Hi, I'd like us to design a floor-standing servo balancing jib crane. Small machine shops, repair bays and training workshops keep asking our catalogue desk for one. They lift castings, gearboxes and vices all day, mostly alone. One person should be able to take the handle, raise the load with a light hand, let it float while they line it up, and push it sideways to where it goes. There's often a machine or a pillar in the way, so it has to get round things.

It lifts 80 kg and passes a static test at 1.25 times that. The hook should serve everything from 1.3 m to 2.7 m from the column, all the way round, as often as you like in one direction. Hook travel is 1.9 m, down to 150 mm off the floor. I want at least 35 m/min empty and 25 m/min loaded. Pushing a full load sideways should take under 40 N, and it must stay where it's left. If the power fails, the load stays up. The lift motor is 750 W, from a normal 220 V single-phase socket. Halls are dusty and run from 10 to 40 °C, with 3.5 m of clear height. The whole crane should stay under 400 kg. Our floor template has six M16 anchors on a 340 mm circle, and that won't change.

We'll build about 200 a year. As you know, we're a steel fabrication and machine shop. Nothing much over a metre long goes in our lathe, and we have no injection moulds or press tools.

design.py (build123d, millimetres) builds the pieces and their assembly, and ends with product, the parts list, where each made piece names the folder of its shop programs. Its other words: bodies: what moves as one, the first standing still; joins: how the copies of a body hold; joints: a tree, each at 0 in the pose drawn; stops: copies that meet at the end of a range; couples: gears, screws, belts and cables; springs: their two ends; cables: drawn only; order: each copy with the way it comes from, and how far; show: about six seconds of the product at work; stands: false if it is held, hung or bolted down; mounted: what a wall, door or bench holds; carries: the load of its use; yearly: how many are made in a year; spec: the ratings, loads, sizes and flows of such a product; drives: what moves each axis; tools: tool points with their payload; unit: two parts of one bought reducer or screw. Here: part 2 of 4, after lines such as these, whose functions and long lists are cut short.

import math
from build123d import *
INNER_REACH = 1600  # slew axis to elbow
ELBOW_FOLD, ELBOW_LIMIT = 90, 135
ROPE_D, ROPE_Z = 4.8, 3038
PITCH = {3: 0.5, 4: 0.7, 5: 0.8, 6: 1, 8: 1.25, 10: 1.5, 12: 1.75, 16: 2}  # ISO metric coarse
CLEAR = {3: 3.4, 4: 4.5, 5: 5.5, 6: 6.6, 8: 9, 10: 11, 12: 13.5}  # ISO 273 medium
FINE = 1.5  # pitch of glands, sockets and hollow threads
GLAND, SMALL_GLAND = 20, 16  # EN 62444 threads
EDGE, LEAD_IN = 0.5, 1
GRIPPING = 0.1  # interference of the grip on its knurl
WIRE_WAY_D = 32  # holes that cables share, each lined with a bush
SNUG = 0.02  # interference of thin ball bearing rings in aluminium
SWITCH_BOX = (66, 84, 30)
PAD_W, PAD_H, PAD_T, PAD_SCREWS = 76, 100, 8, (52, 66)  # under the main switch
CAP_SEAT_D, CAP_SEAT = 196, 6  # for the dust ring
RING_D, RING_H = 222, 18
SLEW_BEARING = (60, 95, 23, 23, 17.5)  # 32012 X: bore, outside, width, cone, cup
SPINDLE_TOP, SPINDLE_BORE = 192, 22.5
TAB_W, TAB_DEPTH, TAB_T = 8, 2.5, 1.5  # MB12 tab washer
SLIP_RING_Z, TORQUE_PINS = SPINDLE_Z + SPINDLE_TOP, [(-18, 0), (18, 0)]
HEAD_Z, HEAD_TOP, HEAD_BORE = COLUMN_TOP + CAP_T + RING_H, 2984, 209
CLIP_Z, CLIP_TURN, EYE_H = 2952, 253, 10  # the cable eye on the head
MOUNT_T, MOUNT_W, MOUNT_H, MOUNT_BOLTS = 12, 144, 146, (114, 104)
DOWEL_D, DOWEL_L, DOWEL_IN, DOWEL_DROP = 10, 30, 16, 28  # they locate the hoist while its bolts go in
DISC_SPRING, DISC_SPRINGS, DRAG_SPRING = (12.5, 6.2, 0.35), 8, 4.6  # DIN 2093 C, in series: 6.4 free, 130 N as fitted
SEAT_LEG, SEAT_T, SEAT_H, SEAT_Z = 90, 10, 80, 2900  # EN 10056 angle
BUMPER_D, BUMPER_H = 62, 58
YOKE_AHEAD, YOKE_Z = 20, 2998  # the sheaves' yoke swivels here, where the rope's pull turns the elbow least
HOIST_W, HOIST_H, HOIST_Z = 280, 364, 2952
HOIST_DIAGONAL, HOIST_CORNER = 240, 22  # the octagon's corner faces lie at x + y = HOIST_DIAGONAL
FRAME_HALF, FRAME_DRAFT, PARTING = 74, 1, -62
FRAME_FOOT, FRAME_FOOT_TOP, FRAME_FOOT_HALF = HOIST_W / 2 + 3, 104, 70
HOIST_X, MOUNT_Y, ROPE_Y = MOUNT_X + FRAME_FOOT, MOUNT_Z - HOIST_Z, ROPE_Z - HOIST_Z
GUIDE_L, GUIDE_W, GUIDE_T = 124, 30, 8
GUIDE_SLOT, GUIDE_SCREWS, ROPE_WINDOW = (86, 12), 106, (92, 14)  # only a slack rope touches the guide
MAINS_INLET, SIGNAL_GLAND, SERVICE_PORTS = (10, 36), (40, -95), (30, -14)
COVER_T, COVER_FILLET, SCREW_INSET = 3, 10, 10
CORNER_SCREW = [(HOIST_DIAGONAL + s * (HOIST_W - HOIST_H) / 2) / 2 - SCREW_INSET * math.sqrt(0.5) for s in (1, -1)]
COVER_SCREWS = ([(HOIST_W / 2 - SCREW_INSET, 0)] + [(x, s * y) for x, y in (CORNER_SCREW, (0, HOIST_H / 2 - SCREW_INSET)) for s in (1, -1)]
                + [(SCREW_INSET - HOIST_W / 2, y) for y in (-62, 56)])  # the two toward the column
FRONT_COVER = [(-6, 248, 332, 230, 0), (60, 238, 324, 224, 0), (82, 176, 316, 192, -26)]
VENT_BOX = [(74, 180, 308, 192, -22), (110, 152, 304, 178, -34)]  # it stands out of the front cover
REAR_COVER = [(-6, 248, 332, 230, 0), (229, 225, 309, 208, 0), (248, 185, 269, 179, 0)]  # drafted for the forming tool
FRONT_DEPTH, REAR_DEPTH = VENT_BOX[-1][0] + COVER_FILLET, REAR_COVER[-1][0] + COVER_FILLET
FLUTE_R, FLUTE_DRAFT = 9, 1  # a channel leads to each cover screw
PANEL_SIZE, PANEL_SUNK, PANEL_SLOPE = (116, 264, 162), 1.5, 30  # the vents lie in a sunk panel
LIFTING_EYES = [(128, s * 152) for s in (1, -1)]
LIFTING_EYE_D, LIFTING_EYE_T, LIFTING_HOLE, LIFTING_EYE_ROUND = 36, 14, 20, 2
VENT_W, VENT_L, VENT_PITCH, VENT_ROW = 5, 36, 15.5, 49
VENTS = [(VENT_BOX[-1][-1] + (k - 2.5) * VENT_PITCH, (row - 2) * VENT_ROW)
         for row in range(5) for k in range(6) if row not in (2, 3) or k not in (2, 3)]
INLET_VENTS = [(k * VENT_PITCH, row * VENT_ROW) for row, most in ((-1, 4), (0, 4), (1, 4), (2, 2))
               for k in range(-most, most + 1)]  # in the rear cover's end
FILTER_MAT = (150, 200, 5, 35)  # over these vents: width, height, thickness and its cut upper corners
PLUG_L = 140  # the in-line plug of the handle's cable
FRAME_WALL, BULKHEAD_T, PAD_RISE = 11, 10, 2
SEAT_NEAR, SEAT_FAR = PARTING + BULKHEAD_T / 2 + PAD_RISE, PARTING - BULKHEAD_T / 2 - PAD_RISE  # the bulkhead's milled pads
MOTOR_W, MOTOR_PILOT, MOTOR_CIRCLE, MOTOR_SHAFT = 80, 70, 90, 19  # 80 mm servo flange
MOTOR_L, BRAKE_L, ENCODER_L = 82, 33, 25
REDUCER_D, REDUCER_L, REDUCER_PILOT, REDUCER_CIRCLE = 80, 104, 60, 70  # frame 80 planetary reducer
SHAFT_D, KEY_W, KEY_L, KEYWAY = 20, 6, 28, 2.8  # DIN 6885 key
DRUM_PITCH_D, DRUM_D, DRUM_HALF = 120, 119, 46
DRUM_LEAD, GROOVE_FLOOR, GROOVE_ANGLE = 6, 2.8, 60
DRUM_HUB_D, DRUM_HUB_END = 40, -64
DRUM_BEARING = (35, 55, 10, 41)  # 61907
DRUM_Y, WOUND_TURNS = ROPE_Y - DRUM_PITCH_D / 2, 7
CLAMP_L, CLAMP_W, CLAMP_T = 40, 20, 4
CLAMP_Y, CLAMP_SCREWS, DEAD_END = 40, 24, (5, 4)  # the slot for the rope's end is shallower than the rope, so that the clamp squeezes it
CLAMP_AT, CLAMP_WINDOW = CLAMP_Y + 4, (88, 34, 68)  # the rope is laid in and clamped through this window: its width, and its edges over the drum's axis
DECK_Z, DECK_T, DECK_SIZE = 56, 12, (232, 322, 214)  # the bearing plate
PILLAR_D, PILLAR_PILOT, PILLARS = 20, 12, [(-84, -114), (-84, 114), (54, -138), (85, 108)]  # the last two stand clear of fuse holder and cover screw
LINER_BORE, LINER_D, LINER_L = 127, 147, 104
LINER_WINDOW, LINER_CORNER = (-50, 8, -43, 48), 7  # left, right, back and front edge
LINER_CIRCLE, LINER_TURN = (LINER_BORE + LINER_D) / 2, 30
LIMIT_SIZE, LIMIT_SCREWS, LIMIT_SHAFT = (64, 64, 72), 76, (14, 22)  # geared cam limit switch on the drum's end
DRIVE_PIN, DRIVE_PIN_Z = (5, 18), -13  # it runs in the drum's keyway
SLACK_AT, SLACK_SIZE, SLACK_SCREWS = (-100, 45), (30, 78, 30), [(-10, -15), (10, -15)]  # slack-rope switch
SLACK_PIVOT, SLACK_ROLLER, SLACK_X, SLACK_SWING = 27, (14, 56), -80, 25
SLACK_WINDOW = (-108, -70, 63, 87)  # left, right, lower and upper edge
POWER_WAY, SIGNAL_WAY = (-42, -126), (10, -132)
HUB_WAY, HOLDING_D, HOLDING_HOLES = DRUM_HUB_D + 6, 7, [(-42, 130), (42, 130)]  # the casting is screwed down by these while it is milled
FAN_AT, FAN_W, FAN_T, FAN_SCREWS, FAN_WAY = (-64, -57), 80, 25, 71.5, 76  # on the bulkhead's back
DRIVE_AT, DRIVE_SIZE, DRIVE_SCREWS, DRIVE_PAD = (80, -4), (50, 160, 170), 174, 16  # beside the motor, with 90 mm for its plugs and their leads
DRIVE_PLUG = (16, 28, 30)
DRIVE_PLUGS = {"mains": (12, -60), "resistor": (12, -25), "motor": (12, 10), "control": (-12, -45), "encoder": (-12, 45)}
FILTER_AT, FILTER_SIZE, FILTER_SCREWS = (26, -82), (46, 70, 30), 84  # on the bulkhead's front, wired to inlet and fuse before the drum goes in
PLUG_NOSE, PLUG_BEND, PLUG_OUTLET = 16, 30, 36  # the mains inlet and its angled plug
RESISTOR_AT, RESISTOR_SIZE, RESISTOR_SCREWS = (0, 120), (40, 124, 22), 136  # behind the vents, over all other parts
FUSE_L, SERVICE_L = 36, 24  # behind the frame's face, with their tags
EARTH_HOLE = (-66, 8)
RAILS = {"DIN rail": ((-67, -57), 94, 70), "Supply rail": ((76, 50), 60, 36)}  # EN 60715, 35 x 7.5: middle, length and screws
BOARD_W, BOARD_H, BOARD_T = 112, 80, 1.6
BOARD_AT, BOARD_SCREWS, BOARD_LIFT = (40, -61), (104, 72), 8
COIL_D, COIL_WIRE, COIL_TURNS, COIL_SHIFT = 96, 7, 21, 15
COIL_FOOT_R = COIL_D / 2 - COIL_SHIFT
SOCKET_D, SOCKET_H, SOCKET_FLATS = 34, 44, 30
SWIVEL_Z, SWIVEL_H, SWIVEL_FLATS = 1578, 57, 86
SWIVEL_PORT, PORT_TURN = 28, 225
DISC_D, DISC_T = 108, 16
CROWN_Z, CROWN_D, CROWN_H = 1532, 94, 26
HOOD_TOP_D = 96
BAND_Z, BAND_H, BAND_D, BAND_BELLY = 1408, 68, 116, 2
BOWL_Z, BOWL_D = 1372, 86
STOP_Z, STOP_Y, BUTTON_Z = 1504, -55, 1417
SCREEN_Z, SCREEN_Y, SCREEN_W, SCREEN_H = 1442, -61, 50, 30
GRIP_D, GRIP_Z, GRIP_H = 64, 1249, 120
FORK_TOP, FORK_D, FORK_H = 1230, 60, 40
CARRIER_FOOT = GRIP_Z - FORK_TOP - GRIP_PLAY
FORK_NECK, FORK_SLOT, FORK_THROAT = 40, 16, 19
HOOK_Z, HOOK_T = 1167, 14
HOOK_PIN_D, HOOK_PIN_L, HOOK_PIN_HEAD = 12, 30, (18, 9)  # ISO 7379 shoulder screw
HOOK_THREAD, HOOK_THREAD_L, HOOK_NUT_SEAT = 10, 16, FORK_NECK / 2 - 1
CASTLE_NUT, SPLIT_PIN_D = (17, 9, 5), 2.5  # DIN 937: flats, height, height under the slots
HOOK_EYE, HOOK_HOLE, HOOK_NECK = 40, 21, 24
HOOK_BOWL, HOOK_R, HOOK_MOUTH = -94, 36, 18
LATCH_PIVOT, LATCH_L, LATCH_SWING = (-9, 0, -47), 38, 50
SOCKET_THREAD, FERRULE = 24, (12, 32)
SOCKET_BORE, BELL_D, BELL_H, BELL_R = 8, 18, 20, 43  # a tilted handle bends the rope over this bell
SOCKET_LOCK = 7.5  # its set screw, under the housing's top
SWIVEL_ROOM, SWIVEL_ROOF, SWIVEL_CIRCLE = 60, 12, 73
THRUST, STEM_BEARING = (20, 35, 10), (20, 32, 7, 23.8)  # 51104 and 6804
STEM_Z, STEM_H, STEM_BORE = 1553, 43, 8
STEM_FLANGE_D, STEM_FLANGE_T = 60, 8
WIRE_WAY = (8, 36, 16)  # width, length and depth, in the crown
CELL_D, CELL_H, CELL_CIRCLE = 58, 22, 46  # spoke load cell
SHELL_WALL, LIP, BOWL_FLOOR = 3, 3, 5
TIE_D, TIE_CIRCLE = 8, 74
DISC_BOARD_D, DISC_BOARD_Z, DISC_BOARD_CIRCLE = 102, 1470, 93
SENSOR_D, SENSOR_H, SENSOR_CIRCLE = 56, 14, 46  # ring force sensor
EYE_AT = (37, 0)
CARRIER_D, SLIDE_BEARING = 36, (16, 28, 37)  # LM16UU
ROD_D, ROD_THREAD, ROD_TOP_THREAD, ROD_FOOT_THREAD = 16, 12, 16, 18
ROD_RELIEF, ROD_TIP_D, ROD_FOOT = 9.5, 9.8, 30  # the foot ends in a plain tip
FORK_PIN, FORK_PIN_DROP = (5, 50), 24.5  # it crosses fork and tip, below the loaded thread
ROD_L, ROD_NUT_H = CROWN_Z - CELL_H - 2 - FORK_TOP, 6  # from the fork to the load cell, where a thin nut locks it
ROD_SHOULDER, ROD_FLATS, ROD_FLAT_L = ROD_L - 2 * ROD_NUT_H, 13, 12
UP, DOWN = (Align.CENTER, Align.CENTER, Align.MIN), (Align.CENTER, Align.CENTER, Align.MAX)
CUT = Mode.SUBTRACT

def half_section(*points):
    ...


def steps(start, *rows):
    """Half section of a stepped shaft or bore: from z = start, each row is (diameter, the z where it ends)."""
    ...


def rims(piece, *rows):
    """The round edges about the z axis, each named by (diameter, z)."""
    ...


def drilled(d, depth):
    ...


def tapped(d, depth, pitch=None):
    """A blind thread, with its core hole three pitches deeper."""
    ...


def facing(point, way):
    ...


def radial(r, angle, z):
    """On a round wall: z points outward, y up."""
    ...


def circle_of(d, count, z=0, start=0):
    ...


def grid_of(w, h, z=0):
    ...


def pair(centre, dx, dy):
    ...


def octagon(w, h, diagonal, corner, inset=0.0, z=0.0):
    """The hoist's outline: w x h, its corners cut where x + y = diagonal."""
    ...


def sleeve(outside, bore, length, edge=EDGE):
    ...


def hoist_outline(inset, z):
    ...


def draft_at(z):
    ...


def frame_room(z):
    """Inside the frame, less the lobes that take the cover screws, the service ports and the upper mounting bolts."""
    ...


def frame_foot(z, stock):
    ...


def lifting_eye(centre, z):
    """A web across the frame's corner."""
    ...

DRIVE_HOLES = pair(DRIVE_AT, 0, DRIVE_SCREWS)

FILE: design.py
def frame_casting(stock=0):
    """The hoist frame before its holes; stock lies on the faces that are milled."""
    end, floor = FRAME_HALF + stock, BULKHEAD_T / 2
    with BuildPart() as frame:
        loft([hoist_outline(draft_at(z), z) for z in (-end, PARTING, end)], ruled=True)
        loft([frame_foot(z, stock) for z in (-FRAME_FOOT_HALF, PARTING, FRAME_FOOT_HALF)], ruled=True)
        for centre in LIFTING_EYES:
            with BuildPart() as eye:
                loft([lifting_eye(centre, PARTING + s * LIFTING_EYE_T / 2) for s in (-1, 0, 1)], ruled=True)
                levels = eye.edges().group_by(Axis.Z)
                fillet(levels[0] + levels[-1], LIFTING_EYE_ROUND)
        for way in (1, -1):
            with BuildPart(mode=CUT) as room:
                loft([frame_room(z) for z in (PARTING + way * floor, way * end)], ruled=True)
                fillet(room.faces().sort_by(Axis.Z)[0 if way > 0 else -1].edges(), 3)
            for (x, y), d in [((0, DRUM_Y), REDUCER_D + 10)] + [(p, PILLAR_D + 4) for p in PILLARS] + [(p, DRIVE_PAD) for p in DRIVE_HOLES if way < 0]:
                with Locations(facing((x, y, PARTING + way * floor), (0, 0, way))):
                    Cone(d / 2 + 1, d / 2 + 1 - (PAD_RISE + stock) / 2, PAD_RISE + stock, align=UP)
        roots = frame.edges().filter_by(GeomType.CIRCLE).filter_by(lambda e: e.is_closed and abs(abs(e.arc_center.Z - PARTING) - floor) < 0.01)
        fillet(roots, PAD_RISE)
    return frame.part


def on_foot(y, z):
    return facing((-FRAME_FOOT, y, z), (-1, 0, 0))


def on_corner(z):
    """The frame's lower outer corner face."""
    reach = HOIST_DIAGONAL - draft_at(z - 12) * math.sqrt(2)
    return facing(((reach - 40) / 2, -(reach + 40) / 2, z), (1, -1, 0))


MOUNT_HOLES = [(MOUNT_Y + p.Y, p.X) for p in grid_of(*MOUNT_BOLTS)]
DOWEL_HOLES = pair((MOUNT_Y - DOWEL_DROP, 0), 0, MOUNT_BOLTS[0])
GUIDE_HOLES = [(ROPE_Y, s * GUIDE_SCREWS / 2) for s in (1, -1)]
REDUCER_HOLES = [p + (0, DRUM_Y) for p in circle_of(REDUCER_CIRCLE, 4, start=45)]
FAN_HOLES, FILTER_HOLES = [p + FAN_AT for p in grid_of(FAN_SCREWS, FAN_SCREWS)], pair(FILTER_AT, FILTER_SCREWS, 0)


def make_hoist_frame():
    with BuildPart() as frame:
        add(frame_casting())
        with Locations(facing((0, DRUM_Y, SEAT_FAR), (0, 0, -1))):
            drilled(REDUCER_PILOT, 4)
            drilled(HUB_WAY, 20)
        for centres, d in ((REDUCER_HOLES, CLEAR[6]), (PILLARS, PILLAR_PILOT), ([POWER_WAY, SIGNAL_WAY], WIRE_WAY_D), ([FAN_AT], FAN_WAY),
                           (DRIVE_HOLES + FAN_HOLES + FILTER_HOLES, 4), (HOLDING_HOLES, HOLDING_D), (LIFTING_EYES, LIFTING_HOLE)):
            with Locations(*[Pos(*c) * Pos(0, 0, SEAT_NEAR) for c in centres]):
                drilled(d, 20)
        with Locations(*[facing((x, y, PARTING + s * LIFTING_EYE_T / 2), (0, 0, s)) for s in (1, -1) for x, y in LIFTING_EYES]):
            Cone(LIFTING_HOLE / 2 - EDGE, LIFTING_HOLE / 2 + EDGE, 2 * EDGE, align=DOWN, mode=CUT)  # spares the cable and the sling
        with Locations(*[facing((x, y, s * FRAME_HALF), (0, 0, s)) for s in (1, -1) for x, y in COVER_SCREWS]):
            tapped(5, 11)
        with Locations(*[on_foot(*p) for p in MOUNT_HOLES]):
            tapped(12, 20)
        with Locations(*[on_foot(*p) for p in DOWEL_HOLES]):
            drilled(DOWEL_D - SNUG, DOWEL_IN + 2)
        with Locations(*[on_foot(*p) for p in GUIDE_HOLES]):
            tapped(4, 7)
        with Locations(on_foot(*MAINS_INLET)):
            drilled(SMALL_GLAND, 20)
        with Locations(*[on_corner(z) for z in SERVICE_PORTS]):
            drilled(SMALL_GLAND, SERVICE_L)
        with BuildSketch(Plane.YZ.offset(-FRAME_FOOT)):
            with Locations((ROPE_Y, 0)):
                SlotOverall(*ROPE_WINDOW, rotation=90)
        extrude(amount=20, mode=CUT)
    return frame.part


def groove_turn():
    """One left-hand turn of the rope groove."""
    # flat-bottomed for the lathe's threading tool
    root, depth = (DRUM_PITCH_D - ROPE_D) / 2, 2.2
    flank = GROOVE_FLOOR / 2 + depth * math.tan(math.radians(GROOVE_ANGLE / 2))
    section = half_section((root, -GROOVE_FLOOR / 2), (root + depth, -flank), (root + depth, flank), (root, GROOVE_FLOOR / 2))
    return Solid.sweep(section.face(), Wire([Edge.make_helix(DRUM_LEAD, DRUM_LEAD, root, lefthand=True)]), is_frenet=True)


def drum_blank():
    d = DRUM_BEARING[0] + 0.01
    with BuildPart() as drum:
        revolve(steps(DRUM_HUB_END, (DRUM_HUB_D, -DRUM_HALF), (DRUM_D, DRUM_HALF), (DRUM_HUB_D, DECK_Z), (d, DECK_Z + DRUM_BEARING[2])), Axis.Z)
        Hole(SHAFT_D / 2)
        chamfer(rims(drum, (d, DECK_Z + DRUM_BEARING[2]), (SHAFT_D, DRUM_HUB_END), (DRUM_HUB_D, DRUM_HUB_END)), EDGE)
    return drum.part


CLAMP_HOLES = [(s * CLAMP_SCREWS / 2, CLAMP_Y + 7) for s in (1, -1)]


def make_drum():
    turn, count = groove_turn(), math.ceil(DRUM_HALF / DRUM_LEAD) + 1
    with BuildPart() as drum:
        add(drum_blank())
        for k in range(-count, count):
            add(Pos(0, 0, k * DRUM_LEAD) * Rot(0, 0, 90) * turn, mode=CUT, clean=False)
        Box(SHAFT_D / 2 + KEYWAY, KEY_W, 4 * DRUM_HALF, align=(Align.MIN, Align.CENTER, Align.CENTER), mode=CUT)
        with Locations((0, CLAMP_Y, DRUM_HALF)):
            Box(DRUM_D, *DEAD_END, align=DOWN, mode=CUT)  # the rope's dead end lies here, under the clamp
        with Locations(*[(x, y, DRUM_HALF) for x, y in CLAMP_HOLES]):
            tapped(5, 11)
    return drum.part


def make_rope_clamp():
    with BuildPart() as clamp:
        with BuildSketch():
            RectangleRounded(CLAMP_L, CLAMP_W, 3)
            with Locations(*[(x, y - CLAMP_AT) for x, y in CLAMP_HOLES]):
                Circle(CLEAR[5] / 2, mode=CUT)
        extrude(amount=CLAMP_T)
    return clamp.part


def make_drum_liner():
    left, right, back, front = LINER_WINDOW
    with BuildPart() as liner:
        add(sleeve(LINER_D, LINER_BORE, LINER_L))
        with BuildSketch(Plane.XZ.offset(-LINER_D / 2)):
            with Locations(((left + right) / 2, (back + front) / 2 + LINER_L - DECK_Z)):
                RectangleRounded(right - left, front - back, LINER_CORNER)
        extrude(amount=LINER_D / 2, mode=CUT)
        with Locations(*circle_of(LINER_CIRCLE, 3, LINER_L, LINER_TURN)):
            tapped(4, 12)
    return liner.part


def make_pillar():
    length = DECK_Z - SEAT_NEAR
    with BuildPart() as pillar:
        revolve(steps(-8, (PILLAR_PILOT - 0.03, 0), (PILLAR_D, length), (PILLAR_PILOT - 0.03, length + 8)), Axis.Z)
        chamfer(rims(pillar, (PILLAR_PILOT, -8), (PILLAR_PILOT, length + 8)), EDGE)
        with Locations(facing((0, 0, -8), (0, 0, -1)), (0, 0, length + 8)):
            tapped(6, 16)
    return pillar.part


RAIL_HOLES = [hole for at, _, screws in RAILS.values() for hole in pair(at, screws, 0)]
RESISTOR_HOLES = pair(RESISTOR_AT, RESISTOR_SCREWS, 0)
LIMIT_HOLES, SLACK_HOLES = pair((0, DRUM_Y), LIMIT_SCREWS, 0), [(SLACK_AT[0] + x, SLACK_AT[1] + y) for x, y in SLACK_SCREWS]
BOARD_HOLES = [(BOARD_AT[0] + p.X, BOARD_AT[1] + p.Y) for p in grid_of(*BOARD_SCREWS)]
LINER_HOLES = [(p.X, p.Y + DRUM_Y) for p in circle_of(LINER_CIRCLE, 3, start=LINER_TURN)]


def make_bearing_plate():
    """Carries the drum's free end, the switches and the controls; all that is set or renewed is reached from its front."""
    _, seat, width, _ = DRUM_BEARING
    wide, low, high = CLAMP_WINDOW
    with BuildPart() as plate:
        extrude(octagon(*DECK_SIZE, 12), DECK_T)
        with Locations(facing((0, DRUM_Y, 0), (0, 0, -1))):
            drilled(seat - SNUG, width)
            Hole(seat / 2 - 3)
        with Locations(*PILLARS):
            Hole(PILLAR_PILOT / 2)
        with Locations(POWER_WAY, SIGNAL_WAY):
            Hole(WIRE_WAY_D / 2)
        with BuildSketch():
            for left, right, lower, upper in ((-wide / 2, wide / 2, DRUM_Y + low, DRUM_Y + high), SLACK_WINDOW):
                with Locations(((left + right) / 2, (lower + upper) / 2)):
                    RectangleRounded(right - left, upper - lower, 6)
        extrude(amount=DECK_T, mode=CUT)
        with Locations(*RAIL_HOLES, *RESISTOR_HOLES, *LIMIT_HOLES, *SLACK_HOLES, EARTH_HOLE):
            Hole(4 / 2)
        with Locations(*BOARD_HOLES):
            Hole(3 / 2)
        with Locations(*[(x, y, DECK_T) for x, y in LINER_HOLES]):
            CounterSinkHole(CLEAR[4] / 2, 9 / 2, counter_sink_angle=90)
    return plate.part


def make_rope_guide():
    with BuildPart() as guide:
        with BuildSketch():
            RectangleRounded(GUIDE_L, GUIDE_W, 5)
            SlotOverall(*GUIDE_SLOT, mode=CUT)
            with GridLocations(GUIDE_SCREWS, 0, 2, 1):
                Circle(CLEAR[4] / 2, mode=CUT)
        extrude(amount=GUIDE_T)
    return guide.part


def cover_holes(rows):
    """The rear cover faces the other way."""
    return [(x if rows is FRONT_COVER else -x, y) for x, y in COVER_SCREWS]


def cover_tier(rows, inset):
    with BuildPart() as tier:
        loft([Pos(shift, 0) * octagon(*size, 0, COVER_FILLET, z) for z, *size, shift in rows], ruled=True)
        offset(amount=COVER_FILLET - inset, kind=Kind.ARC)
    return tier.part


def cover_body(rows, inset):
    """The outside of a cover, or with inset its room, which is the forming tool."""
    with BuildPart() as body:
        add(cover_tier(rows, inset))
        split(bisect_by=Plane.XY)
        for x, y in cover_holes(rows):
            with BuildSketch():
                if [abs(x), abs(y)] == CORNER_SCREW:  # these channels are deep; their flanks open for the sheet
                    with Locations((x + math.copysign(FLUTE_R, x), y + math.copysign(FLUTE_R, y))):
                        RectangleRounded(4 * FLUTE_R + 2 * inset, 4 * FLUTE_R + 2 * inset, FLUTE_R + inset)
                else:
                    with Locations((x, y)):
                        Circle(FLUTE_R + inset)
            extrude(amount=REAR_DEPTH, taper=-FLUTE_DRAFT, mode=CUT)
        if rows is FRONT_COVER:
            add(cover_tier(VENT_BOX, inset))
            mouth = octagon(*PANEL_SIZE, 12, -inset * math.tan(math.radians(PANEL_SLOPE / 2)), FRONT_DEPTH - inset)
            extrude(Pos(VENT_BOX[-1][-1], 0) * mouth, PANEL_SUNK, dir=(0, 0, -1), taper=90 - PANEL_SLOPE, mode=CUT)
    return body.part


def cover(rows):
    with BuildPart() as shell:
        extrude(hoist_outline(1, 0), COVER_T)
        add(cover_body(rows, 0))
        add(cover_body(rows, COVER_T), mode=CUT)
        with Locations(*[(x, y, COVER_T) for x, y in cover_holes(rows)]):
            drilled(CLEAR[5], COVER_T)
    return shell.part


def make_front_cover():
    with BuildPart() as shell:
        add(cover(FRONT_COVER))
        with BuildSketch(Plane.XY.offset(FRONT_DEPTH - PANEL_SUNK)):
            with Locations(*VENTS):
                SlotOverall(VENT_L, VENT_W, rotation=90)
        extrude(amount=-COVER_T, mode=CUT)
    return shell.part


def make_rear_cover():
    with BuildPart() as shell:
        add(cover(REAR_COVER))
        with BuildSketch(Plane.XY.offset(REAR_DEPTH)):
            with Locations(*INLET_VENTS):
                SlotOverall(VENT_L, VENT_W, rotation=90)
        extrude(amount=-COVER_T, mode=CUT)
        with Locations((-SIGNAL_GLAND[0], SIGNAL_GLAND[1], REAR_DEPTH)):
            drilled(SMALL_GLAND + 0.2, COVER_T)
    return shell.part


def make_control_board():
    with BuildPart() as board:
        with BuildSketch():
            RectangleRounded(BOARD_W, BOARD_H, 2)
            with Locations(*grid_of(*BOARD_SCREWS)):
                Circle(3.2 / 2, mode=CUT)
        extrude(amount=BOARD_T)
    return board.part


# ================================================================ handle
def make_rope_socket():
    with BuildPart() as socket:
        revolve(steps(-SWIVEL_ROOF, (SOCKET_THREAD, -3), (SOCKET_THREAD - 2.4, 0), (SOCKET_D, SOCKET_H)), Axis.Z)
        revolve(steps(-SWIVEL_ROOF, (FERRULE[0] + 0.5, FERRULE[1] + 0.2 - SWIVEL_ROOF), (SOCKET_BORE, SOCKET_H)), Axis.Z, mode=CUT)
        with BuildSketch(Plane.XZ):
            with BuildLine():
                Polyline((BELL_D / 2, SOCKET_H), (0, SOCKET_H), (0, SOCKET_H - BELL_H), (SOCKET_BORE / 2, SOCKET_H - BELL_H))
                RadiusArc((SOCKET_BORE / 2, SOCKET_H - BELL_H), (BELL_D / 2, SOCKET_H), BELL_R)
            make_face()
        revolve(axis=Axis.Z, mode=CUT)
        chamfer(rims(socket, (SOCKET_D, SOCKET_H)), 6)
        chamfer(rims(socket, (SOCKET_THREAD, -SWIVEL_ROOF)), LEAD_IN)
        with Locations(*[(0, s * (SOCKET_FLATS + 10) / 2, SOCKET_H / 2) for s in (1, -1)]):  # spanner flats
            Box(SOCKET_D, 10, SOCKET_H, align=UP, mode=CUT)
    return socket.part


CAPSULE_HOLES = circle_of(36, 3, start=90)


def make_swivel_housing():
    room = SWIVEL_H - SWIVEL_ROOF
    with BuildPart() as housing:
        with BuildSketch() as outline:
            RegularPolygon(SWIVEL_FLATS / 2, 8, major_radius=False, rotation=22.5)
            fillet(outline.vertices(), 6)
        extrude(amount=SWIVEL_H)
        revolve(steps(0, (SWIVEL_ROOM, room), (SOCKET_THREAD, SWIVEL_H)), Axis.Z, mode=CUT)
        chamfer(rims(housing, (SWIVEL_ROOM, 0)), EDGE)
        with Locations(*[facing(p, (0, 0, -1)) for p in circle_of(SWIVEL_CIRCLE, 4, start=45)]):
            tapped(5, 12)
        with Locations(*[facing(p + (0, 0, room), (0, 0, -1)) for p in CAPSULE_HOLES]):
            tapped(3, 7)
        with Locations(radial(SWIVEL_FLATS / 2, PORT_TURN, SWIVEL_PORT)):
            drilled(SMALL_GLAND, 18)
        with Locations(radial(SWIVEL_FLATS / 2, 180, SWIVEL_H - SOCKET_LOCK)):
            drilled(CLEAR[5], 18)
            drilled(5, SWIVEL_FLATS / 2)
        with Locations((COIL_FOOT_R, 0, SWIVEL_H)):
            tapped(6, 8)
    return housing.part


def make_swivel_base():
    with BuildPart() as base:
        revolve(steps(0, (DISC_D, DISC_T), (SWIVEL_ROOM - 0.06, DISC_T + 3)), Axis.Z)
        revolve(steps(0, (STEM_BEARING[1] - SNUG, STEM_BEARING[2]), (28, DISC_T - 4), (THRUST[1] + 0.2, DISC_T + 3)), Axis.Z, mode=CUT)
        chamfer(rims(base, (DISC_D, 0), (DISC_D, DISC_T)), 3)
        chamfer(rims(base, (STEM_BEARING[1], 0), (SWIVEL_ROOM - 0.06, DISC_T + 3), (THRUST[1] + 0.2, DISC_T + 3)), EDGE)
        with Locations(*[facing(p, (0, 0, -1)) for p in circle_of(SWIVEL_CIRCLE, 4, start=45)]):
            CounterBoreHole(CLEAR[5] / 2, 5, 6)
    return base.part


def make_stem():
    d, shoulder, nut = THRUST[0], SWIVEL_Z - DISC_T - STEM_Z, SWIVEL_Z - 4 + THRUST[2] - STEM_Z
    with BuildPart() as stem:
        revolve(steps(0, (STEM_FLANGE_D - 0.06, STEM_FLANGE_T), (23.5, shoulder), (d + 0.01, shoulder + STEM_BEARING[2] + 1),
                      (d, nut - 2), (d - 1.6, nut), (d, STEM_H)), Axis.Z)  # M20x1 for the slotted nut
        Hole(STEM_BORE / 2)
        chamfer(rims(stem, (STEM_FLANGE_D - 0.06, 0), (d, STEM_H)), EDGE)
        with Locations(*circle_of(CELL_CIRCLE, 4, start=45)):
            Hole(5 / 2)
    return stem.part


TIES = circle_of(TIE_CIRCLE, 3, start=90)


def make_crown():
    """Joins stem, load cell and shell."""
    with BuildPart() as crown:
        revolve(steps(-2, (HOOD_TOP_D - 2 * SHELL_WALL - 0.6, 0), (CROWN_D, CROWN_H)), Axis.Z)
        revolve(steps(-2, (CELL_D + 0.1, 0), (12, STEM_Z - CROWN_Z), (STEM_FLANGE_D, CROWN_H)), Axis.Z, mode=CUT)
        chamfer(rims(crown, (CROWN_D, CROWN_H)), 5)
        chamfer(rims(crown, (STEM_FLANGE_D, CROWN_H)), EDGE)
        with Locations(*circle_of(CELL_CIRCLE, 4, start=45)):
            Hole(CLEAR[5] / 2)
        with Locations(*[facing(p - (0, 0, 2), (0, 0, -1)) for p in TIES]):
            tapped(4, 11)
        with BuildSketch(Plane.XY.offset(-2)):  # leads the signal wires round the load cell
            with Locations((WIRE_WAY[1] / 2, 0)):
                SlotCenterToCenter(WIRE_WAY[1], WIRE_WAY[0])
        extrude(amount=WIRE_WAY[2], mode=CUT)
    return crown.part


def make_tie_rod():
    length = CROWN_Z - 2 - BOWL_Z - BOWL_FLOOR
    with BuildPart() as rod:
        revolve(steps(0, (TIE_D, length), (3, length + 2), (4, length + 9)), Axis.Z)
        chamfer(rims(rod, (4, length + 9), (TIE_D, 0)), EDGE)
        with Locations(Rot(180, 0, 0)):
            tapped(4, 10)
    return rod.part


def shell_wall(low, high, height, belly):
    """Half section of a barrel from diameter low to diameter high."""
    with BuildSketch(Plane.XZ) as sketch:
        with BuildLine():
            ThreePointArc((low / 2, 0), ((low + high) / 4 + belly, height / 2), (high / 2, height))
            Polyline((high / 2, height), (0, height), (0, 0), (low / 2, 0))
        make_face()
    return sketch.sketch


def make_hood():
    height, wall = CROWN_Z - BAND_Z - BAND_H, 2 * SHELL_WALL
    stop = facing((0, STOP_Y, STOP_Z - BAND_Z - BAND_H), (0, -1, 0))
    with BuildPart() as hood:
        revolve(shell_wall(BAND_D, HOOD_TOP_D, height, 1), Axis.Z)
        revolve(shell_wall(BAND_D - wall, HOOD_TOP_D - wall, height, 1), Axis.Z, mode=CUT)
        with Locations(stop):
            Cylinder(14, 7, align=DOWN)
            Cylinder(14, 10, align=UP, mode=CUT)
            drilled(16.4, 12)
    return hood.part


DISC_BOARD_HOLES = circle_of(DISC_BOARD_CIRCLE, 3, start=90)


def make_band():
    inside, ledge = BAND_D - 2 * SHELL_WALL, DISC_BOARD_Z - BAND_Z
    with BuildPart() as band:
        revolve(shell_wall(BAND_D, BAND_D, BAND_H, BAND_BELLY), Axis.Z)
        revolve(steps(-LIP, (inside - 2, BAND_H + LIP)), Axis.Z)  # lips that centre hood and bowl
        revolve(half_section((0, -LIP), (inside / 2 - 3, -LIP), (inside / 2 - 3, 4), (inside / 2, 10), (inside / 2, BAND_H - 10),
                             (inside / 2 - 3, BAND_H - 4), (inside / 2 - 3, BAND_H + LIP), (0, BAND_H + LIP)), Axis.Z, mode=CUT)
        with BuildSketch(Plane.XY.offset(ledge)):  # ears for the board, clocked by the tie rods
            with PolarLocations((TIE_CIRCLE / 2 + DISC_BOARD_CIRCLE / 2 + 3) / 2, 3, 90):
                SlotOverall(25, 13)
        extrude(amount=-10)
        with Locations(*[p + (0, 0, ledge) for p in TIES]):
            drilled(TIE_D + 0.5, 10)
        with Locations(*[p + (0, 0, ledge) for p in DISC_BOARD_HOLES]):
            drilled(2.3, 10)
        with Locations(Pos(0, SCREEN_Y, SCREEN_Z - BAND_Z) * Rot(90, 0, 0)):
            Box(SCREEN_W + 6, SCREEN_H + 6, 10, align=DOWN)
            Box(SCREEN_W + 0.6, SCREEN_H + 0.6, 3, align=DOWN, mode=CUT)
            Box(SCREEN_W - 6, SCREEN_H - 6, 16, align=DOWN, mode=CUT)
        with Locations(facing((0, -BAND_D / 2 - 0.5, BUTTON_Z - BAND_Z), (0, -1, 0))):
            Cylinder(6, 3, align=UP, mode=CUT)
            drilled(8.3, 10)
    return band.part

def make_bowl():
    height, wall = BAND_Z - BOWL_Z, 2 * SHELL_WALL
    with BuildPart() as bowl:
        revolve(shell_wall(BOWL_D, BAND_D, height, 2.5), Axis.Z)
        revolve(Pos(0, 0, BOWL_FLOOR) * shell_wall(BOWL_D + 1, BAND_D - wall + 1, height - BOWL_FLOOR, 3), Axis.Z, mode=CUT)
        Hole(34 / 2)
        with Locations(*TIES):
            Hole(CLEAR[4] / 2)
        with Locations(*circle_of(SENSOR_CIRCLE, 3, start=30)):
            Hole(CLEAR[3] / 2)
        with Locations(EYE_AT):
            Hole(6.3 / 2)
    return bowl.part


def make_handle_board():
    with BuildPart() as board:
        with BuildSketch():
            Circle(DISC_BOARD_D / 2)
            Circle(ROD_D / 2 + 7, mode=CUT)
            with Locations(*TIES):
                Circle(TIE_D / 2 + 0.5, mode=CUT)
            with Locations(*DISC_BOARD_HOLES):
                Circle(3.2 / 2, mode=CUT)
        extrude(amount=BOARD_T)
    return board.part


def rod_blank():
    top = ROD_L + ROD_TOP_THREAD
    with BuildPart() as rod:
        revolve(steps(-ROD_FOOT, (ROD_TIP_D, -ROD_FOOT_THREAD), (ROD_THREAD, -3.5), (ROD_RELIEF, 0), (ROD_D, ROD_SHOULDER),
                      (ROD_RELIEF, ROD_SHOULDER + 3), (ROD_THREAD, top)), Axis.Z)
        with Locations((0, 0, -ROD_FOOT_THREAD)):
            Cone(ROD_TIP_D / 2, ROD_THREAD / 2, LEAD_IN, align=DOWN)
        chamfer(rims(rod, (ROD_THREAD, top)), LEAD_IN)
        chamfer(rims(rod, (ROD_TIP_D, -ROD_FOOT), (ROD_D, 0)), EDGE)
    return rod.part


def make_load_rod():
    """A spanner on its flats holds it while the nut locks it in the load cell. The fork is tightened against its lower shoulder, and pinned."""
    with BuildPart() as rod:
        add(rod_blank())
        with Locations(*[(0, s * (ROD_FLATS + 10) / 2, ROD_SHOULDER) for s in (1, -1)]):
            Box(ROD_D, 10, ROD_FLAT_L, align=DOWN, mode=CUT)
        with Locations(facing((0, 0, -FORK_PIN_DROP), (1, 0, 0))):
            Hole(FORK_PIN[0] / 2)
    return rod.part


def make_grip_carrier():
    """Hangs in the ring sensor and slides on the load rod, so that the hand's force is measured apart from the load."""
    shoulder = BOWL_Z + BOWL_FLOOR - GRIP_Z
    with BuildPart() as carrier:
        revolve(steps(-CARRIER_FOOT, (GRIP_D, 0), (CARRIER_D + GRIPPING, GRIP_H),  # knurled under the grip
                      (30, shoulder), (21.6, shoulder + 3), (24, shoulder + SENSOR_H)), Axis.Z)
        revolve(steps(-CARRIER_FOOT, (SLIDE_BEARING[1] + 0.03, SLIDE_BEARING[2] - CARRIER_FOOT), (ROD_D + 1, shoulder + SENSOR_H)), Axis.Z, mode=CUT)
        chamfer(rims(carrier, (GRIP_D, -CARRIER_FOOT), (GRIP_D, 0), (CARRIER_D + GRIPPING, GRIP_H), (24, shoulder + SENSOR_H)), LEAD_IN)
        chamfer(rims(carrier, (SLIDE_BEARING[1], -CARRIER_FOOT)), EDGE)
    return carrier.part


def make_grip():
    return sleeve(GRIP_D, CARRIER_D, GRIP_H, LEAD_IN)


def fork_blank():
    top, r = FORK_TOP - HOOK_Z, FORK_NECK / 2
    with BuildPart() as fork:
        revolve(steps(-r + 2, (FORK_NECK, top - FORK_H), (FORK_D, top)), Axis.Z)
        chamfer(rims(fork, (FORK_D, top - FORK_H)), 7)
        chamfer(rims(fork, (FORK_D, top)), 2)
        fillet(rims(fork, (FORK_NECK, -r + 2)), 14)
    return fork.part


def make_hook_fork():
    """Drawn about the hook's pin. The pin's plain shank bears in both ears; its nut clamps the far ear alone, so that the slot isn't squeezed."""
    top, r = FORK_TOP - HOOK_Z, FORK_NECK / 2
    with BuildPart() as fork:
        add(fork_blank())
        with Locations((0, 0, top)):
            drilled(ROD_THREAD, ROD_FOOT_THREAD + 3)
            drilled(ROD_THREAD - PITCH[ROD_THREAD], ROD_FOOT + 1)
        with Locations((0, 0, FORK_THROAT)):
            Box(FORK_D, FORK_SLOT, 2 * FORK_NECK, align=DOWN, mode=CUT)
        with Locations(facing((0, -r, 0), (0, -1, 0))):
            drilled(HOOK_PIN_HEAD[0] + 1, r - HOOK_PIN_L / 2 + EDGE)
            drilled(HOOK_PIN_D + 0.1, r + HOOK_PIN_L / 2)
            drilled(HOOK_THREAD + 0.2, FORK_NECK)
        with Locations(facing((0, r, 0), (0, 1, 0))):
            drilled(CASTLE_NUT[0] + 4, r - HOOK_NUT_SEAT)
        with Locations(facing((0, 0, top - FORK_PIN_DROP), (1, 0, 0))):
            Hole(FORK_PIN[0] / 2)
    return fork.part


# ================================================================ standard parts
def screw(kind, d, length):
    """Origin under the head (a countersunk or set screw: on its top face); the shank points to -z."""
    flats = {8: 13, 12: 18}
    head = {"ISO4762": {3: 5.5, 4: 7, 5: 8.5, 6: 10, 8: 13, 10: 16, 12: 18}, "ISO7380": {3: 5.7, 4: 7.6, 5: 9.5, 6: 10.5, 8: 14}, "flanged": {10: 18}}
    with BuildPart() as piece:
        Cylinder(d / 2, length, align=DOWN)
        chamfer(piece.edges().group_by(Axis.Z)[0], min(0.6, 0.12 * d))
        if kind == "ISO4017":
            with BuildSketch():
                RegularPolygon(flats[d] / 2, 6, major_radius=False)
            extrude(amount={8: 5.3, 12: 7.5}[d])
        elif kind == "ISO4762":
            Cylinder(head[kind][d] / 2, d, align=UP)
            chamfer(piece.edges().group_by(Axis.Z)[-1], d / 10)
        elif kind == "ISO10642":
            Cone(d / 2, 1.12 * d, 0.62 * d, align=DOWN)
        elif kind in head:
            r, high = head[kind][d] / 2, 0.55 * d
            with BuildSketch(Plane.XZ):
                with BuildLine():
                    Polyline((0.35 * d, high), (0, high), (0, 0), (r, 0), (r, 0.15 * high))
                    RadiusArc((0.35 * d, high), (r, 0.15 * high), 0.95 * r)
                make_face()
            revolve(axis=Axis.Z)
            if kind == "flanged":
                Cylinder(1.1 * d, 0.17 * d, align=UP)
        if kind != "ISO4017":
            with BuildSketch(Plane.XY.offset(piece.part.bounding_box().max.Z)):
                RegularPolygon(d * (0.4 if kind == "ISO4762" else 0.27), 6, major_radius=False)
            extrude(amount=-0.4 * d, mode=CUT)
    return piece.part


def tapping_screw(d, length):
    with BuildPart() as piece:
        revolve(half_section((0, -length), (0.3, -length), (d / 2, 0.8 * d - length), (d / 2, 0), (2.75, 0), (2.75, 1.4), (1.8, 2.4), (0, 2.4)), Axis.Z)
    return piece.part


def hex_nut(d, flats, height):
    with BuildPart() as nut:
        with BuildSketch():
            RegularPolygon(flats / 2, 6, major_radius=False)
            Circle(d / 2, mode=CUT)
        extrude(amount=height)
    return nut.part


SPLIT_PIN_AT = HOOK_NUT_SEAT + CASTLE_NUT[2] + SPLIT_PIN_D / 2 + 0.2  # from the fork's middle


def shoulder_screw():
    """Origin in the middle of its shank; the thread points to +z."""
    half, (head, high) = HOOK_PIN_L / 2, HOOK_PIN_HEAD
    with BuildPart() as piece:
        revolve(steps(-half - high, (head, -half), (HOOK_PIN_D - 0.04, half), (HOOK_THREAD, half + HOOK_THREAD_L)), Axis.Z)
        chamfer(rims(piece, (head, -half - high), (HOOK_THREAD, half + HOOK_THREAD_L)), 0.8)
        with BuildSketch(Plane.XY.offset(-half - high)):
            RegularPolygon(HOOK_PIN_D / 4, 6, major_radius=False)
        extrude(amount=high / 2, mode=CUT)
        with Locations(facing((0, 0, SPLIT_PIN_AT), (0, 1, 0))):
            Hole(SPLIT_PIN_D / 2)
    return piece.part


def castle_nut():
    flats, height, solid = CASTLE_NUT
    with BuildPart() as nut:
        add(hex_nut(HOOK_THREAD, flats, height))
        with Locations((0, 0, solid)):
            with PolarLocations(0, 3, 90):
                Box(2 * flats, SPLIT_PIN_D + 0.3, height, align=UP, mode=CUT)
    return nut.part


def split_pin():
    """Along y through the castle nut, with its eye on one flat and its legs spread over the other."""
    r, half, leg = SPLIT_PIN_D / 2 - 0.1, CASTLE_NUT[0] / 2 + 0.2, 5
    with BuildPart() as pin:
        Cylinder(r, 2 * (half + r), rotation=(90, 0, 0))
        with BuildSketch():
            with Locations((0, half + 2 * r)):
                Circle(2 * r)
                Circle(0.8 * r, mode=CUT)
            with Locations((0, -half - r / 2)):
                Rectangle(2 * leg, r)
        extrude(amount=0.7 * r, both=True)
    return pin.part


def slotted_nut(d, outside, height):
    with BuildPart() as nut:
        add(sleeve(outside, d, height, 0))
        with PolarLocations(outside / 2, 4, 45):
            Box(5, outside / 10 + 1, height, align=UP, mode=CUT)
    return nut.part


def tab_washer():
    with BuildPart() as washer:
        with BuildSketch():
            Circle(79 / 2)
            Circle(SLEW_BEARING[0] / 2 + 0.1, mode=CUT)
            with PolarLocations(40, 17):
                Rectangle(6, 6)
            with Locations((SLEW_BEARING[0] / 2 + 0.2, 0)):
                Rectangle(2 * TAB_DEPTH, TAB_W - 0.3)
        extrude(amount=TAB_T)
    return washer.part


def ball_bearing(bore, outside, width, split, corner=0):
    """Inner ring and outer ring."""
    return sleeve(split, bore, width, corner), sleeve(outside, split + 0.6, width, 0.3)


def locating_bearing(bore, outside, width, split):
    inner, outer = ball_bearing(bore, outside, width, split)
    with BuildPart() as balls:
        add(inner)
        with Locations((0, 0, width / 2)):
            Torus(split / 2, width / 4)
    with BuildPart() as race:
        add(outer)
        with Locations((0, 0, width / 2)):
            Torus(split / 2, width / 4 + 0.02, mode=CUT)
    return balls.part, race.part


def roller_bearing(bore, outside, width, cone_w, cup_w):
    """Cone with its rollers, back face on z = 0, and cup."""
    race = lambda z: outside / 2 - 2 - z / 5
    with BuildPart() as cone:
        revolve(half_section((bore / 2, 1.5), (bore / 2 + 1.5, 0), (bore / 2 + 9, 0), (race(2), 2), (race(cone_w), cone_w), (bore / 2, cone_w)), Axis.Z)
    with BuildPart() as cup:
        revolve(half_section((race(width - cup_w) + 0.02, width - cup_w), (outside / 2, width - cup_w), (outside / 2, width), (race(width) + 0.02, width)),
                Axis.Z)
    return cone.part, cup.part


def lip_seal(bore, outside, width):
    a, b = bore / 2, outside / 2
    with BuildPart() as seal:
        revolve(half_section((a + 1.5, 0), (b, 0), (b, width), (b - 2, width), (b - 2, 2), (a + 3.5, 2), (a + 3, width - 2), (a + 1, width - 2),
                             (a, width - 3)), Axis.Z)
    return seal.part


def dust_ring():
    a, b = 0.98 * CAP_SEAT_D / 2, RING_D / 2
    with BuildPart() as ring:
        revolve(half_section((a, 0), (b, 0), (b, 7), (b - 3, 9), (b - 0.5, RING_H), (b - 5, RING_H), (a + 5, 11), (a, 11)), Axis.Z)
    return ring.part


def gland(thread, flats, height, cable):
    with BuildPart() as piece:
        revolve(steps(-8, (thread, 0), (0.8 * flats, height)), Axis.Z)
        with BuildSketch():
            RegularPolygon(flats / 2, 6, major_radius=False)
        extrude(amount=3.5)
        with Locations((0, 0, 5.5)):
            Cylinder(0.555 * flats, height - 5.5, align=UP)
        fillet(piece.edges().group_by(Axis.Z)[-1], 0.2 * flats)
        Hole(cable / 2 + 0.2)
    return piece.part


def cable_eye():
    with BuildPart() as eye:
        with BuildSketch(Plane.XZ):
            with Locations((0, EYE_H)):
                Circle(9)
                Rectangle(18, EYE_H, align=(Align.CENTER, Align.MAX))
                Circle(COIL_WIRE / 2, mode=CUT)
        extrude(amount=4, both=True)
        Cylinder(3, 6, align=DOWN)
    return eye.part


def bumper():
    with BuildPart() as piece:
        Cone(BUMPER_D / 2 + 3, BUMPER_D / 2 - 3, BUMPER_H, align=UP)
        fillet(piece.edges().group_by(Axis.Z)[-1], 9)
        Cylinder(5, SEAT_T + 2, align=DOWN)
    return piece.part


def turned(start, *rows):
    with BuildPart() as piece:
        revolve(steps(start, *rows), Axis.Z)
    return piece.part


def wire_bush():
    """Its flange lies on z = 0."""
    with BuildPart() as bush:
        revolve(steps(-14, (WIRE_WAY_D + 0.4, 0), (WIRE_WAY_D + 4, 2)), Axis.Z)
        Hole(WIRE_WAY_D / 2 - 2)
        fillet(rims(bush, (WIRE_WAY_D - 4, -14), (WIRE_WAY_D - 4, 2)), 1.5)
    return bush.part


def lock_nut():
    """M16, with a nylon insert."""
    with BuildPart() as nut:
        add(hex_nut(16, 24, 14.8))
        add(sleeve(22.6, 16, 19.6, 0))
    return nut.part


def disc_springs():
    outside, bore, t = DISC_SPRING
    rise = (DRAG_SPRING + 0.2) / DISC_SPRINGS
    with BuildPart() as stack:
        for k in range(DISC_SPRINGS):
            low, high = ((bore / 2, outside / 2), (outside / 2, bore / 2))[1 - k % 2]
            land = math.copysign(0.3, high - low)
            revolve(half_section((low, k * rise), (low + land, k * rise), (high, (k + 1) * rise - t), (high, (k + 1) * rise), (high - land, (k + 1) * rise),
                                 (low, k * rise + t)), Axis.Z)
    return stack.part


def dowel(d, length):
    with BuildPart() as pin:
        Cylinder(d / 2, length, align=UP)
        chamfer(pin.edges().filter_by(GeomType.CIRCLE), d / 10)
    return pin.part


def spring_pin(d, length):
    with BuildPart() as pin:
        add(sleeve(d, 0.6 * d, length, 0.3))
        Box(d, d / 10, length, align=(Align.MIN, Align.CENTER, Align.MIN), mode=CUT)
    return pin.part


def hex_spacer():
    with BuildPart() as spacer:
        with BuildSketch():
            RegularPolygon(5.5 / 2, 6, major_radius=False)
        extrude(amount=BOARD_LIFT)
        Cylinder(1.5, 6, align=DOWN)
        with Locations((0, 0, BOARD_LIFT)):
            drilled(3, 6)
    return spacer.part


# ================================================================ bought units
def main_switch():
    w, h, deep = SWITCH_BOX
    with BuildPart() as case:
        with BuildSketch():
            RectangleRounded(w, h, 6)
        extrude(amount=deep)
        fillet(case.edges().group_by(Axis.Z)[-1], 2)
        with Locations(*grid_of(*PAD_SCREWS, deep)):
            CounterBoreHole(CLEAR[4] / 2, 4, 6)
        with BuildSketch():  # the wires come in through its open back
            RectangleRounded(44, 66, 10)
        extrude(amount=8, mode=CUT)
    with BuildPart() as knob:
        with Locations((0, 0, deep)):
            Cylinder(22, 8, align=UP)
            Box(12, 46, 22, align=UP)
        fillet(knob.edges().group_by(Axis.Z)[-1], 3)
    return case.part, knob.part


def head_slip_ring():
    """The stem is screwed into the spindle; two screws in the lid take the brush housing round through rubber sleeves."""
    top = HEAD_TOP - SLIP_RING_Z - 2
    with BuildPart() as stem:
        revolve(steps(-14, (SPINDLE_BORE + FINE, 0), (34, 6), (26, 66)), Axis.Z)
    with BuildPart() as housing:
        revolve(steps(6.1, (56, top)), Axis.Z)
        revolve(steps(6.1, (26.1, 66.1)), Axis.Z, mode=CUT)
        with Locations(*[(x, y, top) for x, y in TORQUE_PINS]):
            drilled(10, 10)
    return stem.part, housing.part


def shaft_key(length):
    with BuildPart() as key:
        with BuildSketch(Plane.YZ):
            SlotOverall(length, KEY_W, rotation=90)
        extrude(amount=KEY_W)
    return key.part


KEY_AT = Pos(SHAFT_D / 2 - 3.5, 0, 22)
HUB_SCREW = Pos(14, -5, 13 - REDUCER_L) * Rot(90, 0, 0)


def reducer():
    """Case, output and input; the mounting face is z = 0."""
    with BuildPart() as case:
        revolve(steps(-REDUCER_L, (REDUCER_D, 0), (REDUCER_PILOT - 0.02, 3)), Axis.Z)
        with BuildSketch(Plane.XY.offset(-REDUCER_L)):
            RectangleRounded(MOTOR_W, MOTOR_W, 6)
        extrude(amount=30)
        revolve(steps(-REDUCER_L, (MOTOR_PILOT, 4 - REDUCER_L), (48, 23 - REDUCER_L), (34.1, -52), (50.1, -20), (25.1, 3)), Axis.Z, mode=CUT)
        with Locations(*circle_of(REDUCER_CIRCLE, 4, start=45)):
            drilled(6, 13)
        with Locations(*[facing(p, (0, 0, -1)) for p in circle_of(MOTOR_CIRCLE, 4, -REDUCER_L, 45)]):
            drilled(6, 14)
        with Locations(HUB_SCREW):
            Cylinder(5, MOTOR_W, align=UP, mode=CUT)
    with BuildPart() as output:
        revolve(steps(-51.9, (50, -20.1), (25, 4), (SHAFT_D, 40)), Axis.Z)
        chamfer(rims(output, (SHAFT_D, 40)), LEAD_IN)
        add(KEY_AT * shaft_key(KEY_L), mode=CUT)
    with BuildPart() as hub:
        revolve(steps(5 - REDUCER_L, (44, 21 - REDUCER_L), (34, -52.1)), Axis.Z)
        revolve(steps(5 - REDUCER_L, (MOTOR_SHAFT, 37 - REDUCER_L)), Axis.Z, mode=CUT)
        with Locations((15, 0, 5 - REDUCER_L)):
            Box(30, 1.5, 30, align=UP, mode=CUT)  # slit of the clamping hub
        with Locations(HUB_SCREW):
            Cylinder(4.6, 20, align=UP, mode=CUT)
            drilled(CLEAR[5], 5)
            drilled(5, 25)
    return case.part, output.part, hub.part


def motor_section(length, top, bore, outlet):
    """A length of the motor's body, with its corners cut for the flange screws and a socket below."""
    with BuildPart() as body:
        extrude(octagon(MOTOR_W, MOTOR_W, 55, 3, z=top), -length)
        with Locations((0, -MOTOR_W / 2 - 6, top - length + outlet)):
            Box(26, 14, 18)
        Hole(bore / 2)
    return body.part


def motor():
    """Stator, rotor, brake and encoder; the flange face is z = 0."""
    with BuildPart() as stator:
        with BuildSketch():
            RectangleRounded(MOTOR_W, MOTOR_W, 6)
            with Locations(*circle_of(MOTOR_CIRCLE, 4, start=45)):
                Circle(CLEAR[6] / 2, mode=CUT)
        extrude(amount=-8)
        Cylinder(MOTOR_PILOT / 2 - 0.01, 3, align=UP)
        add(motor_section(MOTOR_L, 0, 12.1, 20))
        revolve(steps(14 - MOTOR_L, (45, -16), (MOTOR_SHAFT + 0.1, 3)), Axis.Z, mode=CUT)
    rotor = turned(-MOTOR_L - BRAKE_L - 12, (12, 14.1 - MOTOR_L), (44, -16.1), (MOTOR_SHAFT, 35))
    with BuildPart() as encoder:
        add(motor_section(ENCODER_L, -MOTOR_L - BRAKE_L, 12.1, 12))
        with Locations((0, 0, -MOTOR_L - BRAKE_L - ENCODER_L)):
            Cylinder(8, 10, align=UP)
    return stator.part, rotor, motor_section(BRAKE_L, -MOTOR_L, 12.1, 16), encoder.part


def tabbed_case(w, length, high, screws, fins=0):
    """A case with a 2 mm mounting tab at each end, along y."""
    with BuildPart() as case:
        with BuildSketch():
            RectangleRounded(min(w, 24), screws + 12, 3)
            with GridLocations(0, screws, 1, 2):
                Circle(CLEAR[4] / 2, mode=CUT)
        extrude(amount=2)
        Box(w, length, high, align=UP)
        if fins:
            with Locations(*[(w / 2, 0, 10 + 9 * k) for k in range(fins)]):
                Box(24, length, 6, mode=CUT)
    return case.part


def servo_drive():
    w, length, high = DRIVE_SIZE
    with BuildPart() as drive:
        add(tabbed_case(w, length, high, DRIVE_SCREWS, 12))
        with Locations(*[(-x, y, high) for x, y in DRIVE_PLUGS.values()]):
            Box(*DRIVE_PLUG, align=UP)
    return drive.part


def fan():
    """Frame and rotor; the face that the air leaves by is z = 0."""
    hub = 32
    with BuildPart() as frame:
        with BuildSketch():
            RectangleRounded(FAN_W, FAN_W, 4)
            Circle(FAN_WAY / 2, mode=CUT)
            with GridLocations(FAN_SCREWS, FAN_SCREWS, 2, 2):
                Circle(CLEAR[4] / 2, mode=CUT)
        extrude(amount=FAN_T)
        with PolarLocations(0, 2):
            Box(FAN_W, 3, 3, align=UP)
        revolve(steps(0, (hub, 3), (8, FAN_T - 5)), Axis.Z)
    with BuildPart() as rotor:
        revolve(steps(3.1, (hub, FAN_T - 1)), Axis.Z)
        revolve(steps(3.1, (8.1, FAN_T - 4.9)), Axis.Z, mode=CUT)
        with Locations(*[Rot(0, 0, 360 * k / 7) * Pos(FAN_WAY / 2 - 14, 0, FAN_T / 2 + 1) * Rot(40, 0, 0) for k in range(7)]):
            Box(24, 18, 1.2)
    return frame.part, rotor.part


def filter_mat():
    w, h, thick, corner = FILTER_MAT
    with BuildPart() as mat:
        with BuildSketch() as outline:
            with Locations((0, VENT_ROW / 2)):
                Rectangle(w, h)
            chamfer(outline.vertices().group_by(Axis.Y)[-1], corner)
        extrude(amount=thick)
    return mat.part


def din_rail(length, screws):
    with BuildPart() as rail:
        with BuildSketch(Plane.YZ):
            side = [(13.5, 0), (13.5, 6.5), (17.5, 6.5), (17.5, 7.5), (12.5, 7.5), (12.5, 1)]
            Polygon(*side, *[(-y, z) for y, z in side[::-1]], align=None)
        extrude(amount=length / 2, both=True)
        with GridLocations(screws, 0, 2, 1):
            Hole(CLEAR[4] / 2)
    return rail.part


def rail_module(w, h, high):
    """A device that clips on the 35 mm rail."""
    with BuildPart() as module:
        with Locations((0, 0, 4.5)):
            Box(w, h, high - 18.5, align=UP)
            Box(w, 45, high - 4.5, align=UP)
            Box(w, 32, 3, align=UP, mode=CUT)
        with Locations((0, 0, 6.5)):
            Box(w, 35, 1, align=UP, mode=CUT)
    return module.part


DRIVE_PIN_AT = facing((SHAFT_D / 2 + KEYWAY - 0.8 - DRIVE_PIN[1], 0, DRIVE_PIN_Z), (1, 0, 0))


def limit_switch():
    """Case and shaft; a pilot under the case centres it in the bearing plate."""
    d, length = LIMIT_SHAFT
    with BuildPart() as case:
        add(tabbed_case(*LIMIT_SIZE, LIMIT_SCREWS), rotation=(0, 0, 90))
        Cylinder(DRUM_BEARING[1] / 2 - 3.1, 1.5, align=DOWN)
        revolve(steps(-2, (d + 0.1, 30.1)), Axis.Z, mode=CUT)
    with BuildPart() as shaft:
        revolve(steps(-length, (d, 30)), Axis.Z)
        with Locations(DRIVE_PIN_AT):
            Hole((DRIVE_PIN[0] - SNUG) / 2)
    return case.part, shaft.part


def slack_switch():
    """Case and lever, about the lever's shaft. It reaches through the bearing plate, and a spring in the case lifts its long roller against the rope."""
    d, length = SLACK_ROLLER
    roller, level = (SLACK_X - SLACK_AT[0], ROPE_Y - (ROPE_D + d) / 2 - SLACK_AT[1] - SLACK_PIVOT), length / 2 - DECK_Z - DECK_T
    with BuildPart() as case:
        with Locations((0, -SLACK_PIVOT)):
            Box(*SLACK_SIZE, align=UP)
            with Locations(*[(x, y, SLACK_SIZE[2]) for x, y in SLACK_SCREWS]):
                CounterBoreHole(CLEAR[4] / 2, 4, 8)
        revolve(steps(0, (8.1, 13.9), (12.1, 20.1)), Axis.Z, mode=CUT)
    with BuildPart() as lever:
        revolve(steps(level, (8, 14), (12, 20)), Axis.Z)
        with BuildSketch(Plane.XY.offset(level)):
            SlotCenterPoint(Vector(roller) / 2, roller, 10)
        extrude(amount=4)
        with Locations((*roller, level)):
            Cylinder(d / 2, length, align=DOWN)
    return case.part, lever.part


def signal_slip_ring():
    """Capsule, its flange face on z = 0, and rotor."""
    with BuildPart() as capsule:
        revolve(steps(-24, (22, -2), (44, 0)), Axis.Z)
        revolve(steps(-24, (STEM_BORE - 0.1, -10)), Axis.Z, mode=CUT)
        with Locations(*CAPSULE_HOLES):
            Hole(CLEAR[3] / 2)
    return capsule.part, turned(-34, (STEM_BORE - 0.2, -10.1))


def load_cell():
    """Spoke type: the rim is bolted up to z = 0, the hub takes the load."""
    with BuildPart() as cell:
        revolve(steps(-CELL_H - 2, (22, -CELL_H), (CELL_D, 0)), Axis.Z)
        drilled(34, 2)
        with Locations(facing((0, 0, -CELL_H - 2), (0, 0, -1))):
            drilled(12, ROD_TOP_THREAD + 2)
        with Locations(*circle_of(CELL_CIRCLE, 4, start=45)):
            Hole(CLEAR[5] / 2)
    return cell.part


def ring_sensor():
    with BuildPart() as sensor:
        add(sleeve(SENSOR_D, 24, SENSOR_H, 0))
        with Locations(*[facing(p, (0, 0, -1)) for p in circle_of(SENSOR_CIRCLE, 3, start=30)]):
            drilled(3, 9)
    return sensor.part


def angled_plug():
    with BuildPart() as plug:
        revolve(steps(-12, (SMALL_GLAND, 0), (22, 3), (19, 17)), Axis.Z)
        with Locations(facing((0, 0, 10), (0, 1, 0))):
            Cylinder(5.5, 18, align=UP)
    return plug.part


def mains_inlet():
    """Panel socket with leads, and its angled plug, whose cable leaves toward +y."""
    with BuildPart() as inlet:
        revolve(steps(-12, (SMALL_GLAND, 0), (12, PLUG_NOSE)), Axis.Z)
        with BuildSketch():
            RegularPolygon(19 / 2, 6, major_radius=False)
        extrude(amount=4)
    with BuildPart() as plug:
        revolve(steps(6, (18, PLUG_NOSE + 2), (21, PLUG_BEND + 10)), Axis.Z)
        revolve(steps(6, (12, PLUG_NOSE)), Axis.Z, mode=CUT)
        with Locations(facing((0, 0, PLUG_BEND), (0, 1, 0))):
            Cylinder(8.5, PLUG_OUTLET, align=UP)
    return inlet.part, plug.part


def inline_plug():
    with BuildPart() as plug:
        revolve(steps(0, (20, 14), (34, 55), (39, 100), (34, PLUG_L - 14), (20, PLUG_L)), Axis.Z)
        Hole(COIL_WIRE / 2)
    return plug.part


def stop_button():
    with BuildPart() as button:
        revolve(steps(-19, (14, -13), (16, 0), (22, 7), (29, 18)), Axis.Z)
        fillet(button.edges().group_by(Axis.Z)[-1], 6)
    return button.part


def display():
    with BuildPart() as module:
        Box(SCREEN_W, SCREEN_H, 3, align=DOWN)
        Box(SCREEN_W - 7, SCREEN_H - 7, 10, align=DOWN)
    return module.part


def hook():
    """Self-locking eye hook: body and latch, about the pin that it hangs on."""
    eye = (HOOK_PIN_D + 0.2 - HOOK_HOLE) / 2
    with BuildSketch(Plane.XZ) as outline:
        with Locations((0, HOOK_BOWL)):
            Circle(HOOK_R)
        Polygon((HOOK_NECK / 2, -30), (-HOOK_NECK / 2, -30), (-0.92 * HOOK_R, HOOK_BOWL + 14), (0.92 * HOOK_R, HOOK_BOWL + 14), align=None)
        Rectangle(HOOK_NECK, 32, align=(Align.CENTER, Align.MAX))
        with Locations((0, eye)):
            Circle(HOOK_EYE / 2)
        with Locations((0, HOOK_BOWL + 3)):
            Circle(HOOK_MOUTH, mode=CUT)
        Polygon((3, -54), (-3, -54), (-0.88 * HOOK_MOUTH, HOOK_BOWL + 11), (0.88 * HOOK_MOUTH, HOOK_BOWL + 11), align=None, mode=CUT)
        fillet([v for v in outline.vertices() if v.Y < -10 and abs(v.X) > 5], 12)
    with BuildPart() as whole:
        extrude(outline.sketch, HOOK_T / 2, both=True)
        chamfer(whole.edges().filter_by(Plane.XZ), 2.5)
        with Locations(Pos(0, 0, eye) * Rot(90, 0, 0)):
            Hole(HOOK_HOLE / 2)
    pivot = Pos(LATCH_PIVOT) * Rot(90, 0, 0)
    gate = Pos(-HOOK_R, 0, LATCH_PIVOT[2]) * Box(2 * HOOK_R, 2 * HOOK_T, LATCH_L, align=DOWN)
    knuckle = lambda d, width: pivot * Cylinder(d / 2, width)
    heel = pivot * Rot(0, 0, LATCH_SWING) * Box(20, 20, HOOK_T, align=(Align.MAX, Align.MIN, Align.CENTER))
    body = whole.part - gate + knuckle(10, HOOK_T) - knuckle(10.2, 6.2) - knuckle(4.1, HOOK_T)
    latch = (whole.part & gate) - heel - (knuckle(10.2, HOOK_T) - knuckle(10.2, 6)) + knuckle(10, 6) + knuckle(4, HOOK_T)
    return body, latch


def coiled_cable(length, start, end):
    """Hangs from z = length at the angle start; its own weight draws the upper turns further apart."""
    count = 2 * COIL_TURNS + 2
    angle = (360 * COIL_TURNS + (end - start) % 360) / count
    drops = [(0.1 if k in (0, count - 1) else 1) * (1.35 - 0.7 * k / count) for k in range(count)]
    wire = Plane.XZ * Pos(COIL_D / 2, 0) * Wire.make_circle(COIL_WIRE / 2)
    faces, z = [], length
    for k, drop in enumerate(d * length / sum(drops) for d in drops):
        place = Pos(0, 0, z) * Rot(0, 0, start + k * angle)
        helix = Edge.make_helix(drop * 360 / angle, drop, COIL_D / 2).mirror(Plane.XY)
        faces += (place * Solid.sweep(Face(wire), Wire([helix]), is_frenet=True)).faces().filter_by(GeomType.PLANE, reverse=True)
        z -= drop
    ends = [Pos(0, 0, length) * Rot(0, 0, start) * Face(wire), Rot(0, 0, end) * Face(wire)]
    with BuildPart() as coil:
        add(Solid(Shell(faces + ends)), clean=False)
    return coil.part


# ================================================================ where the links stand
FLIP, SIDEWAYS = Rot(180, 0, 0), Rot(90, 0, 0)  # SIDEWAYS: z toward -y, y up
OUTER = Pos(-INNER_REACH, 0, 0) * Rot(0, 0, 180 + ELBOW_FOLD)
HOIST = Pos(HOIST_X, 0, HOIST_Z) * SIDEWAYS
DRUM, DECK = HOIST * Pos(0, DRUM_Y, 0), HOIST * Pos(0, 0, DECK_Z + DECK_T)
REDUCER = DRUM * Pos(0, 0, SEAT_FAR)
MOTOR = REDUCER * Pos(0, 0, -REDUCER_L)
LIMIT, SLACK = DECK * Pos(0, DRUM_Y), DECK * Pos(SLACK_AT) * Pos(0, SLACK_PIVOT)
YOKE = OUTER * Pos(YOKE_AHEAD, 0, YOKE_Z) * Rot(0, 0, -ELBOW_FOLD / 2)
